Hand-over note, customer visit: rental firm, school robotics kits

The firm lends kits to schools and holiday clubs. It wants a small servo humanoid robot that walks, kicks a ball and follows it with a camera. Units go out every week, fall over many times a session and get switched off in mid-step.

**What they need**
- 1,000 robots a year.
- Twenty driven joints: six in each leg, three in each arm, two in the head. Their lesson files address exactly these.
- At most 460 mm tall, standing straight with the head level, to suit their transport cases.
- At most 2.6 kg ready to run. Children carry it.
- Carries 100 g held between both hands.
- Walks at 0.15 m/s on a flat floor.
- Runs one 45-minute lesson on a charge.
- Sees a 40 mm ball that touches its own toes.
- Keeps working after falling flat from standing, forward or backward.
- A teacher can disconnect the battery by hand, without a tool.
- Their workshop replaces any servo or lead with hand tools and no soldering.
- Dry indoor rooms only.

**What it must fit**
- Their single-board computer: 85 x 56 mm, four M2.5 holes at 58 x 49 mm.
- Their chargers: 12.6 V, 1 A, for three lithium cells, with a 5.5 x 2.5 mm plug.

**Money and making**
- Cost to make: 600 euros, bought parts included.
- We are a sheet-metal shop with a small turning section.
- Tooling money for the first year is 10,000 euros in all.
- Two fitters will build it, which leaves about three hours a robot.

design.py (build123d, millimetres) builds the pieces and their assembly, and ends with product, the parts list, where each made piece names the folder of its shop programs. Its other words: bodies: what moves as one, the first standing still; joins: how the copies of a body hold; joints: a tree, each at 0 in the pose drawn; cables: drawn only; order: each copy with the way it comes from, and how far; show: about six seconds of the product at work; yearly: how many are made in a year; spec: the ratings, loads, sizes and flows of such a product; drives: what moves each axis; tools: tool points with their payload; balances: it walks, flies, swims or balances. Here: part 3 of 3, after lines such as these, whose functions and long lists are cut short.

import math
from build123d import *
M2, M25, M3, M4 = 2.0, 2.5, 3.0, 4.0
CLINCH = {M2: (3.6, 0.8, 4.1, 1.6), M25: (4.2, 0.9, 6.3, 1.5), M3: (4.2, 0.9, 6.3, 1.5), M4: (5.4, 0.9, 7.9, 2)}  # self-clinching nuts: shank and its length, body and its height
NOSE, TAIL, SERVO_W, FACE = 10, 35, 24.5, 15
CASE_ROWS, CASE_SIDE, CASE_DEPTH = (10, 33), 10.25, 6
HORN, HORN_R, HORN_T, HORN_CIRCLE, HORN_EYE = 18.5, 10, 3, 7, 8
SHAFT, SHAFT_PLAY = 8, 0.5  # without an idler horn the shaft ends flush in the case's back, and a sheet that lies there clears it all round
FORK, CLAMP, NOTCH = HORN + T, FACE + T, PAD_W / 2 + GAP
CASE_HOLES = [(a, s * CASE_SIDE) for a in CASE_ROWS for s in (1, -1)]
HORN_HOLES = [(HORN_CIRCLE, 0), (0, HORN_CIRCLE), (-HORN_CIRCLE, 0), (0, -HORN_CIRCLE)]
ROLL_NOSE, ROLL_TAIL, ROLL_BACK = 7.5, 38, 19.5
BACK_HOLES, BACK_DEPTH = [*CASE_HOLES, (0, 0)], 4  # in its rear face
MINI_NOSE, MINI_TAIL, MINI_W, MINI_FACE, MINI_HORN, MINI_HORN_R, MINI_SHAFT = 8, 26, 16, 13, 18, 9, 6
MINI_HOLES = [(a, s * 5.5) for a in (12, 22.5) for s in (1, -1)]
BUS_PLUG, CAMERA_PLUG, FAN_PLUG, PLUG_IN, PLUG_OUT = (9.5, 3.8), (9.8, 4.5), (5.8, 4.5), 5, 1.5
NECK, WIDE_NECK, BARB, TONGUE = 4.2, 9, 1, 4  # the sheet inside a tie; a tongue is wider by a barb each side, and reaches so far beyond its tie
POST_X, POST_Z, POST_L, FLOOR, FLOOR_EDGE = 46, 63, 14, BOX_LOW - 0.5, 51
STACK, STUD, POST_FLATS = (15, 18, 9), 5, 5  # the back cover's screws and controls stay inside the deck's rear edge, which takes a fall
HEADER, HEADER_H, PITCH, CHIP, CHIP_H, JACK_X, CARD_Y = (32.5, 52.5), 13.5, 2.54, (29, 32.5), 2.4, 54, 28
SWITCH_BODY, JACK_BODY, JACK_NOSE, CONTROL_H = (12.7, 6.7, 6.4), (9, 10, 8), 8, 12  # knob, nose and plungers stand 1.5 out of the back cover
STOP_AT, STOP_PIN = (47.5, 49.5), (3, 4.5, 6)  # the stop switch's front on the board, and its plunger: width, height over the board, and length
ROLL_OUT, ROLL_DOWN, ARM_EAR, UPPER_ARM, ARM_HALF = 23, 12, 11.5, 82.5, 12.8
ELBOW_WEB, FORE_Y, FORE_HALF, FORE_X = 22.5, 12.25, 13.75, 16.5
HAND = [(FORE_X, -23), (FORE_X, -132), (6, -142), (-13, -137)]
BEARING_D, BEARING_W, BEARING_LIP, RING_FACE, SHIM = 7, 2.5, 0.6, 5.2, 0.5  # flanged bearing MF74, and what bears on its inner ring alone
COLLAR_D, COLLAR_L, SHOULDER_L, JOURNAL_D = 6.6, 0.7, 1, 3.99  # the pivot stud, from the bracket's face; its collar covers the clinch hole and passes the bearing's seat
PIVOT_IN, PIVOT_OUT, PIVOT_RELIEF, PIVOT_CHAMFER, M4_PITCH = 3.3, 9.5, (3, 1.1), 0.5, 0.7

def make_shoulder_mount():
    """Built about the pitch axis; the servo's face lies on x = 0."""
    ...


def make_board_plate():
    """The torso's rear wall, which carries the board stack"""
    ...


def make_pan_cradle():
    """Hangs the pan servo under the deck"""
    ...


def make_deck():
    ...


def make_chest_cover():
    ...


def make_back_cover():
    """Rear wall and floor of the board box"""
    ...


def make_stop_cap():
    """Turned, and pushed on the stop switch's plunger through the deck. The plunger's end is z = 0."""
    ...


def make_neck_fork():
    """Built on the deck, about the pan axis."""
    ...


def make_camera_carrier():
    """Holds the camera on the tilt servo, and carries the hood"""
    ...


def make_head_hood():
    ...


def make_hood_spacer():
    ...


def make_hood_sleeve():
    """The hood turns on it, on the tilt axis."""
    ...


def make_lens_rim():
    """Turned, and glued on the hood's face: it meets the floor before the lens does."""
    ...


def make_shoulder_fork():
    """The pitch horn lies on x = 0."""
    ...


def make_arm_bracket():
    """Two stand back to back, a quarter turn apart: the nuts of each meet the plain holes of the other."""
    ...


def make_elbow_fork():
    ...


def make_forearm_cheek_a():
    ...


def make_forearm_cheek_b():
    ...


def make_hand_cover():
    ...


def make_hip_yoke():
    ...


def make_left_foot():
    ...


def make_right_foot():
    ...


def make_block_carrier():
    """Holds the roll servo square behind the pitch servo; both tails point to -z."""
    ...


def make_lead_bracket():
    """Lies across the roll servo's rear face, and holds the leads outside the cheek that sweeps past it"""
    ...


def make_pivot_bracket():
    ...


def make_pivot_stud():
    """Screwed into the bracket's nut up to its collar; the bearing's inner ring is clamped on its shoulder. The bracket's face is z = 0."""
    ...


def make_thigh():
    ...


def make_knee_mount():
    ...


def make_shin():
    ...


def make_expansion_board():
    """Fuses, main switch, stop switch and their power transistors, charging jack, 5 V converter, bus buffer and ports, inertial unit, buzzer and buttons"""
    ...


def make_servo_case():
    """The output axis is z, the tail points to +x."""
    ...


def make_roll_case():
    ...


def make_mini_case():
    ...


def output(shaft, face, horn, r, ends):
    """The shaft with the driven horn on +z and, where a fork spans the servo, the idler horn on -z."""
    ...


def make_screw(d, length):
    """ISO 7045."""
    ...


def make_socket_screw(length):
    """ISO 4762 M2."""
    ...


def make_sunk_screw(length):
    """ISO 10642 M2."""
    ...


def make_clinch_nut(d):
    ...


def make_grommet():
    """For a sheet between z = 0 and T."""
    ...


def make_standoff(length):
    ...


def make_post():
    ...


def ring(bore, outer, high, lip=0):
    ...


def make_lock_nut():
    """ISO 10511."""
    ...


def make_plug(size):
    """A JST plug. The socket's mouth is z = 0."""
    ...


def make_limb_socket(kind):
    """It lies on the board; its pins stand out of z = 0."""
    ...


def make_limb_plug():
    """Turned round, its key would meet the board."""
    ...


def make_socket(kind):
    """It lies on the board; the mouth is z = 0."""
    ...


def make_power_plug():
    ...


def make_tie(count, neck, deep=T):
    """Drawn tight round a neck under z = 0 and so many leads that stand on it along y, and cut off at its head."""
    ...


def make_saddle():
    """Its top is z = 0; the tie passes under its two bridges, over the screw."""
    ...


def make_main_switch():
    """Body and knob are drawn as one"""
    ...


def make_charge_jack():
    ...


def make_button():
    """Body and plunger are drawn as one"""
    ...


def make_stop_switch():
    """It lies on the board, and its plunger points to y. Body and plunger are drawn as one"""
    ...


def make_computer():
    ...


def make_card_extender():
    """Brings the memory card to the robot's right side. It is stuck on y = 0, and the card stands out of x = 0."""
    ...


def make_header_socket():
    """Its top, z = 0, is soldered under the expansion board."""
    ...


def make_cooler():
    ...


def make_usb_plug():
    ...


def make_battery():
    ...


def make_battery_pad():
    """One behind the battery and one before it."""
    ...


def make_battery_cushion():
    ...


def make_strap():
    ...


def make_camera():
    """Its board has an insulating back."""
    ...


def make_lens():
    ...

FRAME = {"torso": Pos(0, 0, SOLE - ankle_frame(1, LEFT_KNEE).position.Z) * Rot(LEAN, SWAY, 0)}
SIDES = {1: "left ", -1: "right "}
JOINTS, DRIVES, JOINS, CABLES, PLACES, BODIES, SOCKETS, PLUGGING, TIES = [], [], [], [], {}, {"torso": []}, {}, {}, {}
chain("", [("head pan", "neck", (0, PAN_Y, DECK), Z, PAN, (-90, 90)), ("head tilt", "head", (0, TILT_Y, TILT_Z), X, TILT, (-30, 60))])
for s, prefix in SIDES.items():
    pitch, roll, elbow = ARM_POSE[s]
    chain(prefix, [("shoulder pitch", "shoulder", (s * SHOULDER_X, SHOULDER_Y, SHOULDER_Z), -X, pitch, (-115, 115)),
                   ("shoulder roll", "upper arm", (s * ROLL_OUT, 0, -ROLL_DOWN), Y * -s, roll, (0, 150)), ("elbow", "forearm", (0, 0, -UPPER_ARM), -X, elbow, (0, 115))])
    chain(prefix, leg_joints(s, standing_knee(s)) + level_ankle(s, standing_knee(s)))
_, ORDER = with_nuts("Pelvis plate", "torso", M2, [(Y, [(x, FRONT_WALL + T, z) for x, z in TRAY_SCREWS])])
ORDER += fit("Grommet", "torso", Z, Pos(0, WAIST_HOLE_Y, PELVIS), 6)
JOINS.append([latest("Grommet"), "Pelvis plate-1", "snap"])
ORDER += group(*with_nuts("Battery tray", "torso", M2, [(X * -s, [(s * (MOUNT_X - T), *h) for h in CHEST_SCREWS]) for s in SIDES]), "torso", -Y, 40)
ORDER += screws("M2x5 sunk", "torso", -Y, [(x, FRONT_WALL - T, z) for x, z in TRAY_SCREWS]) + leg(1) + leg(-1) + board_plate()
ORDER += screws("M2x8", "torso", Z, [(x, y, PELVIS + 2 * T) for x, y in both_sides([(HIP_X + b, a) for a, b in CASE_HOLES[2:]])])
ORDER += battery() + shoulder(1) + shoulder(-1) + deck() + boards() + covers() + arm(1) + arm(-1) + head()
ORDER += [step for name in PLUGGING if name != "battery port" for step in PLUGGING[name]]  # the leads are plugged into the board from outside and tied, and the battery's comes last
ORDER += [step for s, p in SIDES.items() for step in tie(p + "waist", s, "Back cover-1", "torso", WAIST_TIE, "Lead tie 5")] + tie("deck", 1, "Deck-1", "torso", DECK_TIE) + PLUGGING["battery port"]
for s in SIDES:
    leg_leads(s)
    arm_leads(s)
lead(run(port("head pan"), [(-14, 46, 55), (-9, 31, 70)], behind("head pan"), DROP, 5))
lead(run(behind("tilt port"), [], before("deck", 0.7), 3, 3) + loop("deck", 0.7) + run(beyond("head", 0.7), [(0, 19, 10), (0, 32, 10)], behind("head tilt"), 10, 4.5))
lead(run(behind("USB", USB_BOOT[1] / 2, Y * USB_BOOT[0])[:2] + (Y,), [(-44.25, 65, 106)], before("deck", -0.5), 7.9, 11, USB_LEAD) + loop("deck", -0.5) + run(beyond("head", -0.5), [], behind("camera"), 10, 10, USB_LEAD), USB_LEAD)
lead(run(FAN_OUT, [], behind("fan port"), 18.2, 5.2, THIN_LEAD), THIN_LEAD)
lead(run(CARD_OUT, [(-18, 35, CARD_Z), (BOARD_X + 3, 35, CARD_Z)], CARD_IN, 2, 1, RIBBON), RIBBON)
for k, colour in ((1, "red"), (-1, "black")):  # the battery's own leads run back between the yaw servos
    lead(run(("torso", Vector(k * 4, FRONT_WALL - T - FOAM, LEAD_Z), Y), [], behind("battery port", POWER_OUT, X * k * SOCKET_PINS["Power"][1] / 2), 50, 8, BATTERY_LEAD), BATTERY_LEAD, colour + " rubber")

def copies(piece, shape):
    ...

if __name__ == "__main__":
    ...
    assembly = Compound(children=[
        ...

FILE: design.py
        *copies("Board plate", make_board_plate()),  # Board plate
        *copies("Shoulder mount", make_shoulder_mount()),  # Shoulder mount
        *copies("Pan cradle", make_pan_cradle()),  # Pan cradle
        *copies("Deck", make_deck()),  # Deck
        *copies("Chest cover", make_chest_cover()),  # Chest cover
        *copies("Back cover", make_back_cover()),  # Back cover
        *copies("Neck fork", make_neck_fork()),  # Neck fork
        *copies("Camera carrier", make_camera_carrier()),  # Camera carrier
        *copies("Head hood", make_head_hood()),  # Head hood
        *copies("Hood spacer", make_hood_spacer()),  # Hood spacer
        *copies("Hood sleeve", make_hood_sleeve()),  # Hood sleeve
        *copies("Lens rim", make_lens_rim()),  # Lens rim
        *copies("Stop cap", make_stop_cap()),  # Stop cap
        *copies("Shoulder fork", make_shoulder_fork()),  # Shoulder fork
        *copies("Arm bracket", make_arm_bracket()),  # Arm bracket
        *copies("Elbow fork", make_elbow_fork()),  # Elbow fork
        *copies("Forearm cheek A", make_forearm_cheek_a()),  # Forearm cheek A
        *copies("Forearm cheek B", make_forearm_cheek_b()),  # Forearm cheek B
        *copies("Hand cover", make_hand_cover()),  # Hand cover
        *copies("Hip yoke", make_hip_yoke()),  # Hip yoke
        *copies("Block carrier", make_block_carrier()),  # Block carrier
        *copies("Lead bracket", make_lead_bracket()),  # Lead bracket
        *copies("Pivot bracket", make_pivot_bracket()),  # Pivot bracket
        *copies("Pivot stud", make_pivot_stud()),  # Pivot stud
        *copies("Thigh", make_thigh()),  # Thigh
        *copies("Knee mount", make_knee_mount()),  # Knee mount
        *copies("Shin", make_shin()),  # Shin
        *copies("Left foot", make_left_foot()),  # Left foot
        *copies("Right foot", make_right_foot()),  # Right foot
        *copies("Expansion board", make_expansion_board()),  # Expansion board
        *copies("Servo case", make_servo_case()),  # Servo case
        *copies("Servo output", output(SHAFT, FACE, HORN, HORN_R, [1])),  # Servo output
        *copies("Servo output with idler", output(SHAFT, FACE, HORN, HORN_R, [1, -1])),  # Servo output with idler
        *copies("Roll servo case", make_roll_case()),  # Roll servo case
        *copies("Roll servo output", output(SHAFT, FACE, HORN, HORN_R, [1])),  # Roll servo output
        *copies("Small servo case", make_mini_case()),  # Small servo case
        *copies("Small servo output", output(MINI_SHAFT, MINI_FACE, MINI_HORN, MINI_HORN_R, [1])),  # Small servo output
        *copies("Small servo output with idler", output(MINI_SHAFT, MINI_FACE, MINI_HORN, MINI_HORN_R, [1, -1])),  # Small servo output with idler
        *copies("Computer", make_computer()),  # Computer
        *copies("Cooler", make_cooler()),  # Cooler

        *copies("Card extender", make_card_extender()),  # Card extender
        *copies("Camera", make_camera()),  # Camera
        *copies("Camera lens", make_lens()),  # Camera lens
        *copies("Battery", make_battery()),  # Battery
        *copies("Battery strap", make_strap()),  # Battery strap
        *copies("Battery pad", make_battery_pad()),  # Battery pad
        *copies("Battery cushion", make_battery_cushion()),  # Battery cushion
        *copies("Grommet", make_grommet()),  # Grommet
        *copies("Header socket", make_header_socket()),  # Header socket
        *copies("Main switch", make_main_switch()),  # Main switch
        *copies("Charging jack", make_charge_jack()),  # Charging jack
        *copies("Button", make_button()),  # Button
        *copies("Stop switch", make_stop_switch()),  # Stop switch
        *copies("Power socket", make_socket("Power")),  # Power socket
        *copies("Limb socket", make_limb_socket("Limb")),  # Limb socket
        *copies("Wide limb socket", make_limb_socket("Wide limb")),  # Wide limb socket
        *copies("Bus socket", make_socket("Bus")),  # Bus socket
        *copies("Fan socket", make_socket("Fan")),  # Fan socket
        *copies("Power plug", make_power_plug()),  # Power plug
        *copies("Limb plug", make_limb_plug()),  # Limb plug
        *copies("Bus plug", make_plug(BUS_PLUG)),  # Bus plug
        *copies("Camera plug", make_plug(CAMERA_PLUG)),  # Camera plug
        *copies("Fan plug", make_plug(FAN_PLUG)),  # Fan plug
        *copies("USB plug", make_usb_plug()),  # USB plug
        *copies("Lead tie 2", make_tie(2, NECK)),  # Lead tie 2
        *copies("Lead tie 3", make_tie(3, NECK)),  # Lead tie 3
        *copies("Lead tie 5", make_tie(5, WIDE_NECK)),  # Lead tie 5
        *copies("Arm tie", make_tie(2, 2 * ARM_HALF, 2 * CLAMP)),  # Arm tie
        *copies("Tie saddle", make_saddle()),  # Tie saddle
        *copies("Bearing inner ring", ring(M4, 5.4, BEARING_W)),  # Bearing inner ring
        *copies("Bearing outer ring", ring(5.44, BEARING_D, BEARING_W, BEARING_LIP)),  # Bearing outer ring
        *copies("Shim 0.5", ring(M4 + 0.1, RING_FACE, SHIM)),  # Shim 0.5
        *copies("Pivot nut", make_lock_nut()),  # Pivot nut
        *copies("Standoff 15", make_standoff(STACK[0])),  # Standoff 15
        *copies("Standoff 18", make_standoff(STACK[1])),  # Standoff 18
        *copies("Standoff 9", make_standoff(STACK[2])),  # Standoff 9
        *copies("Cover post", make_post()),  # Cover post
        *copies("Clinch nut M2", make_clinch_nut(M2)),  # Clinch nut M2
        *copies("Clinch nut M2.5", make_clinch_nut(M25)),  # Clinch nut M2.5
        *copies("Clinch nut M3", make_clinch_nut(M3)),  # Clinch nut M3
        *copies("Clinch nut M4", make_clinch_nut(M4)),  # Clinch nut M4
        *copies("Screw M2x4", make_screw(M2, 4)),  # Screw M2x4
        *copies("Screw M2x5", make_screw(M2, 5)),  # Screw M2x5
        *copies("Screw M2x6", make_screw(M2, 6)),  # Screw M2x6
        *copies("Screw M2x8", make_screw(M2, 8)),  # Screw M2x8
        *copies("Screw M2.5x5", make_screw(M25, 5)),  # Screw M2.5x5
        *copies("Screw M2.5x5 black", make_screw(M25, 5)),  # Screw M2.5x5 black
        *copies("Screw M2.5x6", make_screw(M25, 6)),  # Screw M2.5x6
        *copies("Screw M3x5", make_screw(M3, 5)),  # Screw M3x5
        *copies("Screw M3x10", make_screw(M3, 10)),  # Screw M3x10
        *copies("Screw M3x12", make_screw(M3, 12)),  # Screw M3x12
        *copies("Screw M2x5 sunk", make_sunk_screw(5)),  # Screw M2x5 sunk
        *copies("Screw M2x5 socket", make_socket_screw(5)),  # Screw M2x5 socket
    ])


# ---------------------------------------------------------------- the product

def thread(d, pitch, start, end, male=False):
    return {"male": male, "d": d, "pitch": pitch, "from": start, "to": end}


def case_threads(face, holes, ends=(1, -1), deep=CASE_DEPTH):
    return [thread(M2, 0.4, (*h, s * face), (*h, s * (face - deep))) for s in ends for h in holes]


def horn_threads(horn, ends):
    return [thread(d, pitch, (*h, s * horn), (*h, s * (horn - deep))) for s in ends for d, pitch, deep, holes in ((M2, 0.4, HORN_T, HORN_HOLES), (M3, 0.5, 7, [(0, 0)])) for h in holes]


def bought(name, material, finish, grams, threads=()):
    return {"bought": name, "material": material, "finish": finish, "grams": grams, **({"threads": threads} if threads else {})}


def leg_move(s, *angles):
    return {SIDES[s] + name: angle for name, angle in zip(("hip yaw", "hip roll", "hip pitch", "knee", "ankle pitch", "ankle roll"), angles)}


SHEET_PIECES = ["Pelvis plate", "Battery tray", "Board plate", "Shoulder mount", "Pan cradle", "Deck", "Chest cover", "Back cover", "Neck fork", "Camera carrier", "Head hood", "Shoulder fork", "Arm bracket", "Elbow fork",
                "Forearm cheek A", "Forearm cheek B", "Hand cover", "Hip yoke", "Block carrier", "Lead bracket", "Pivot bracket", "Thigh", "Knee mount", "Shin", "Left foot", "Right foot"]
BLACK, DARK = "#2e2e30 anodised", "#1e1e20 plastic"
SERVO = "serial bus servo 11.1 V 3 A, 3.4 N m, metal gears, two ball bearings, with horns"
ROLL_SERVO = "serial bus servo 11.1 V 3 A, 3.4 N m, metal gears and case, two ball bearings, with horn"
SMALL_SERVO = "small serial bus servo 11.1 V 1 A, 1.2 N m, metal gears, with horns"
CAMERA, BEARING = "USB camera 5 V 0.6 W, 1 megapixel, 120 degree lens", "flanged ball bearing MF74ZZ 4 x 7 x 2.5"

product = {
    "name": "Small servo humanoid robot",
    "yearly": 1000,
    "balances": True,
    "pieces": {
        **{name: {"folder": name.lower().replace(" ", "_"), "material": "aluminium 5052-H32", "finish": BLACK} for name in SHEET_PIECES},
        "Hood spacer": {"folder": "hood_spacer", "material": "aluminium 6061-T6", "finish": BLACK},
        "Hood sleeve": {"folder": "hood_sleeve", "material": "brass C360", "finish": "brass"},
        "Lens rim": {"folder": "lens_rim", "material": "aluminium 6061-T6", "finish": BLACK},
        "Stop cap": {"folder": "stop_cap", "material": "PA6", "finish": "#c0241c plastic"},
        "Pivot stud": {"folder": "pivot_stud", "material": "stainless steel 303", "finish": "steel",
                       "threads": [thread(M4, M4_PITCH, (0, 0, -PIVOT_IN), (0, 0, -PIVOT_RELIEF[1]), male=True), thread(M4, M4_PITCH, (0, 0, PIVOT_OUT), (0, 0, SHOULDER_L + BEARING_W), male=True)]},
        "Expansion board": {"folder": "expansion_board", "material": "FR4", "finish": "green"},
        # An output is a steel shaft with its aluminium horns, drawn as one
        "Servo case": bought(SERVO, "PA6-GF30", DARK, 46, case_threads(FACE, CASE_HOLES)),
        "Servo output": bought(SERVO, "aluminium", BLACK, 6, horn_threads(HORN, [1])),
        "Servo output with idler": bought(SERVO, "aluminium", BLACK, 8, horn_threads(HORN, [1, -1])),
        "Roll servo case": bought(ROLL_SERVO, "aluminium", BLACK, 58, case_threads(FACE, CASE_HOLES, [1]) + case_threads(ROLL_BACK, BACK_HOLES, [-1], BACK_DEPTH)),
        "Roll servo output": bought(ROLL_SERVO, "aluminium", BLACK, 6, horn_threads(HORN, [1])),
        "Small servo case": bought(SMALL_SERVO, "PA6-GF30", DARK, 27, case_threads(MINI_FACE, MINI_HOLES)),
        "Small servo output": bought(SMALL_SERVO, "aluminium", BLACK, 4, horn_threads(MINI_HORN, [1])),
        "Small servo output with idler": bought(SMALL_SERVO, "aluminium", BLACK, 6, horn_threads(MINI_HORN, [1, -1])),
        "Computer": bought("quad-core single-board computer 85 x 56, 5 V 7 W", "FR4", "#1f6b3a plastic", 46),
        "Card extender": bought("microSD extender with push-push socket, flat lead and 32 GB card", "ABS", DARK, 4),
        "Cooler": bought("heat sink with fan 25 x 25, 5 V 0.4 W, on thermal tape", "aluminium", BLACK, 9),
        "Camera": bought(CAMERA, "ABS", DARK, 7),
        "Camera lens": bought(CAMERA, "glass", "#55265f plastic", 0.3),
        "Battery": bought("lithium polymer battery 11.1 V 3500 mAh 5C with protection board and thermistor", "PVC", DARK, 215),
        "Battery strap": bought("hook-and-loop strap 12 x 220", "fabric", "black fabric", 2),
        "Battery pad": bought("self-adhesive foam pad 1 thick", "foam", "black rubber", 0.7),
        "Battery cushion": bought("self-adhesive strip of firm EVA foam 10 x 7", "foam", "black rubber", 0.5),
        "Grommet": bought("oval rubber grommet 20 x 11 for a hole 22 x 13 in 1.5 sheet", "rubber", "black rubber", 0.5),
        "Header socket": bought(f"socket 2 x 20, 2.54 pitch, {HEADER_H} high", "PBT-GF30", DARK, 4.5),
        "Main switch": bought("slide switch SS-12D10, 2 A, with long knob", "PA6", DARK, 1.5),
        "Charging jack": bought("DC jack 5.5 x 2.5, upright, 3 A", "PA6", DARK, 1.5),
        "Button": bought(f"tactile switch 6 x 6 x {CONTROL_H}", "PA6", DARK, 0.4),
        "Stop switch": bought(f"side-operated tactile switch 7 x 7, plunger {STOP_PIN[0]} x {STOP_PIN[2]}", "PA6", DARK, 0.5),
        "Power socket": bought("XT60PW-M socket 30 A, 60 A peak", "PA6", DARK, 3.5),
        "Limb socket": bought("angled pin header 3 x 6, 2.54 pitch, 3 A a pin", "PBT-GF30", DARK, 1.5),
        "Wide limb socket": bought("angled pin header 3 x 7, 2.54 pitch, 3 A a pin", "PBT-GF30", DARK, 1.7),
        "Bus socket": bought("JST S3B-EH socket 3 A", "PA6", "white plastic", 0.3),
        "Fan socket": bought("JST S2B-PH-K socket 2 A", "PA6", "white plastic", 0.2),
        "Power plug": bought("XT60H-F keyed plug 30 A, 60 A peak, with sheath", "PA6", DARK, 4),
        "Limb plug": bought("Futaba J keyed servo plug 3 A, crimp contacts for 22 AWG", "PA6", DARK, 0.4),
        "Bus plug": bought("JST EHR-3 keyed plug 3 A, crimp contacts for 22 AWG", "PA6", DARK, 0.15),
        "Camera plug": bought("JST PHR-4 keyed plug", "PA6", DARK, 0.15),
        "Fan plug": bought("JST PHR-2 keyed plug", "PA6", DARK, 0.1),
        "USB plug": bought("USB A plug, angled", "PVC", DARK, 3),
        **{f"Lead tie {count}": bought("cable tie 2.5 x 100", "PA66", DARK, 0.15) for count in (2, 3, 5)},
        "Arm tie": bought("cable tie 2.5 x 160", "PA66", DARK, 0.4),
        "Tie saddle": bought("cable tie mount 9 x 8, for a countersunk M2 screw", "PA66", DARK, 0.25),
        "Bearing inner ring": bought(BEARING, "bearing steel 100Cr6", "steel", 0.15),
        "Bearing outer ring": bought(BEARING, "bearing steel 100Cr6", "steel", 0.25),
        f"Shim {SHIM}": bought(f"bearing shim 4 x {RING_FACE} x {SHIM}", "steel", "steel", 0.03),
        "Pivot nut": {"bought": "ISO10511 M4", "finish": "zinc steel"},
        **{f"Standoff {n}": bought(f"hexagon standoff M2.5 x {n}, {POST_FLATS} across flats, male and female", "brass", "black nickel", round(0.17 * n, 1), [thread(M25, 0.45, (0, 0, 0), (0, 0, -STUD), male=True), thread(M25, 0.45, (0, 0, n), (0, 0, n - 6))]) for n in STACK},
        "Cover post": bought(f"hexagon standoff M2.5 x {POST_L}, tapped through", "steel", "blackened steel", 1.4, [thread(M25, 0.45, (0, 0, 0), (0, 0, POST_L))]),
        "Clinch nut M2": bought("miniature self-clinching nut M2", "stainless steel", "steel", 0.15, [thread(M2, 0.4, (0, 0, CLINCH[M2][3]), (0, 0, -CLINCH[M2][1]))]),
        **{"Clinch nut " + size: {"bought": "CLINCH " + size, "finish": "zinc steel"} for size in ("M2.5", "M3", "M4")},
        # The pivot studs, and all screws that go into metal, are set with removable threadlocker
        **{"Screw " + size: {"bought": "ISO7045 " + size, "finish": "zinc steel"} for size in ("M2x4", "M2x5", "M2x6", "M2x8", "M2.5x5", "M2.5x6", "M3x5", "M3x10", "M3x12")},
        "Screw M2.5x5 black": {"bought": "ISO7045 M2.5x5", "finish": "blackened steel"},
        "Screw M2x5 sunk": {"bought": "ISO10642 M2x5", "finish": "zinc steel"},
        "Screw M2x5 socket": {"bought": "ISO4762 M2x5", "finish": "zinc steel"},
    },
    "bodies": BODIES,
    "joins": JOINS,
    "joints": JOINTS,
    "drives": DRIVES,
    "tools": [{"on": f"Hand cover-{k}", "at": (FRAME[SIDES[s] + "forearm"] * Pos(0, FORE_Y, HAND[2][1])).position, "payload_kg": 0.05} for k, s in enumerate(SIDES, 1)],
    # Rails: 11.1 V from the battery (17.5 A, with its own protection board), through the XT60 inlet, a 20 A fuse and a power transistor that the main switch holds on, to the converter, and through a second one, which the stop button shuts off until the main switch is turned off and on, to twenty servo ports;
    #   5 V 3 A from the converter, through a diode that keeps the computer's own USB supply off the drives, to the computer (1.4 A), its USB port (camera, 0.12 A) and the fan port (0.08 A);
    #   3.3 V 0.1 A to the inertial unit, the bus buffer and the battery watch, which sounds the buzzer at 10 V.
    #   The charging jack takes a plug-top charger (12.6 V 1 A, constant current and voltage); a resettable fuse and a diode lead to the battery, so the jack is never live and bears a reversed plug.
    # Each servo has its own driver and position sensor, and no brake; three wires (supply, ground, data) reach it. It draws 2.2 A at its rated torque and 3 A stalled (a small one 0.75 and 1 A), and then cuts itself off.
    #   No servo passes current on: each has its own 4 A fuse (the tilt servo 3 A) and its own crimped lead of 22 AWG from plug to plug, whose contacts bear 3 A.
    #   Left leg's header: hip yaw, roll and pitch, knee, ankle pitch and roll. Right leg's header: the same, and head pan.
    #   Arms' header: shoulder pitch, shoulder roll and elbow of each side. Tilt port (EH): head tilt.
    # The main switch, which stands out of the back cover, cuts every drive, and so does the stop button on the deck; the battery's plug, under the board box, is pulled without a tool.
    "cables": CABLES,
    "order": ORDER,
    "show": [
        {"move": {"head pan": -70, "head tilt": 50, "left elbow": -45, "right elbow": -50, "left shoulder roll": 15, "right shoulder roll": 15}, "seconds": 0.9},
        {"move": {**leg_move(1, -3, -22, 12, 35, 22, -23), **leg_move(-1, 3, 22, -2, -15, -11, 22), "head pan": -45, "left shoulder roll": 45}, "seconds": 1},
        {"move": {**leg_move(-1, 3, 23, 3, 31, 30, 23), "right shoulder pitch": 65, "left shoulder pitch": -10}, "seconds": 0.6},
        {"move": leg_move(-1, 3, 19, 33, 42, 10, 19), "seconds": 0.3},
        {"move": {**leg_move(-1, 2, 16, 48, 26, -22, 16), "right shoulder pitch": -20, "left shoulder pitch": 70, "head tilt": 20}, "seconds": 0.4},
        {"move": {**leg_move(-1, 3, 22, -2, -15, -11, 22), "head pan": -10}, "seconds": 0.8},
        {"move": {**leg_move(1, 0, 3, 23, 47, 24, 3), **leg_move(-1, 0, 2, 23, 47, 24, 2), "left shoulder pitch": 45, "right shoulder pitch": 30,
                  "left shoulder roll": 95, "right shoulder roll": 100, "head pan": 25, "head tilt": 0}, "seconds": 1.2},
        {"move": {joint["name"]: 0 for joint in JOINTS}, "seconds": 1},
    ],
    "spec": {"grams": 2250, "volts": 11.1},
}
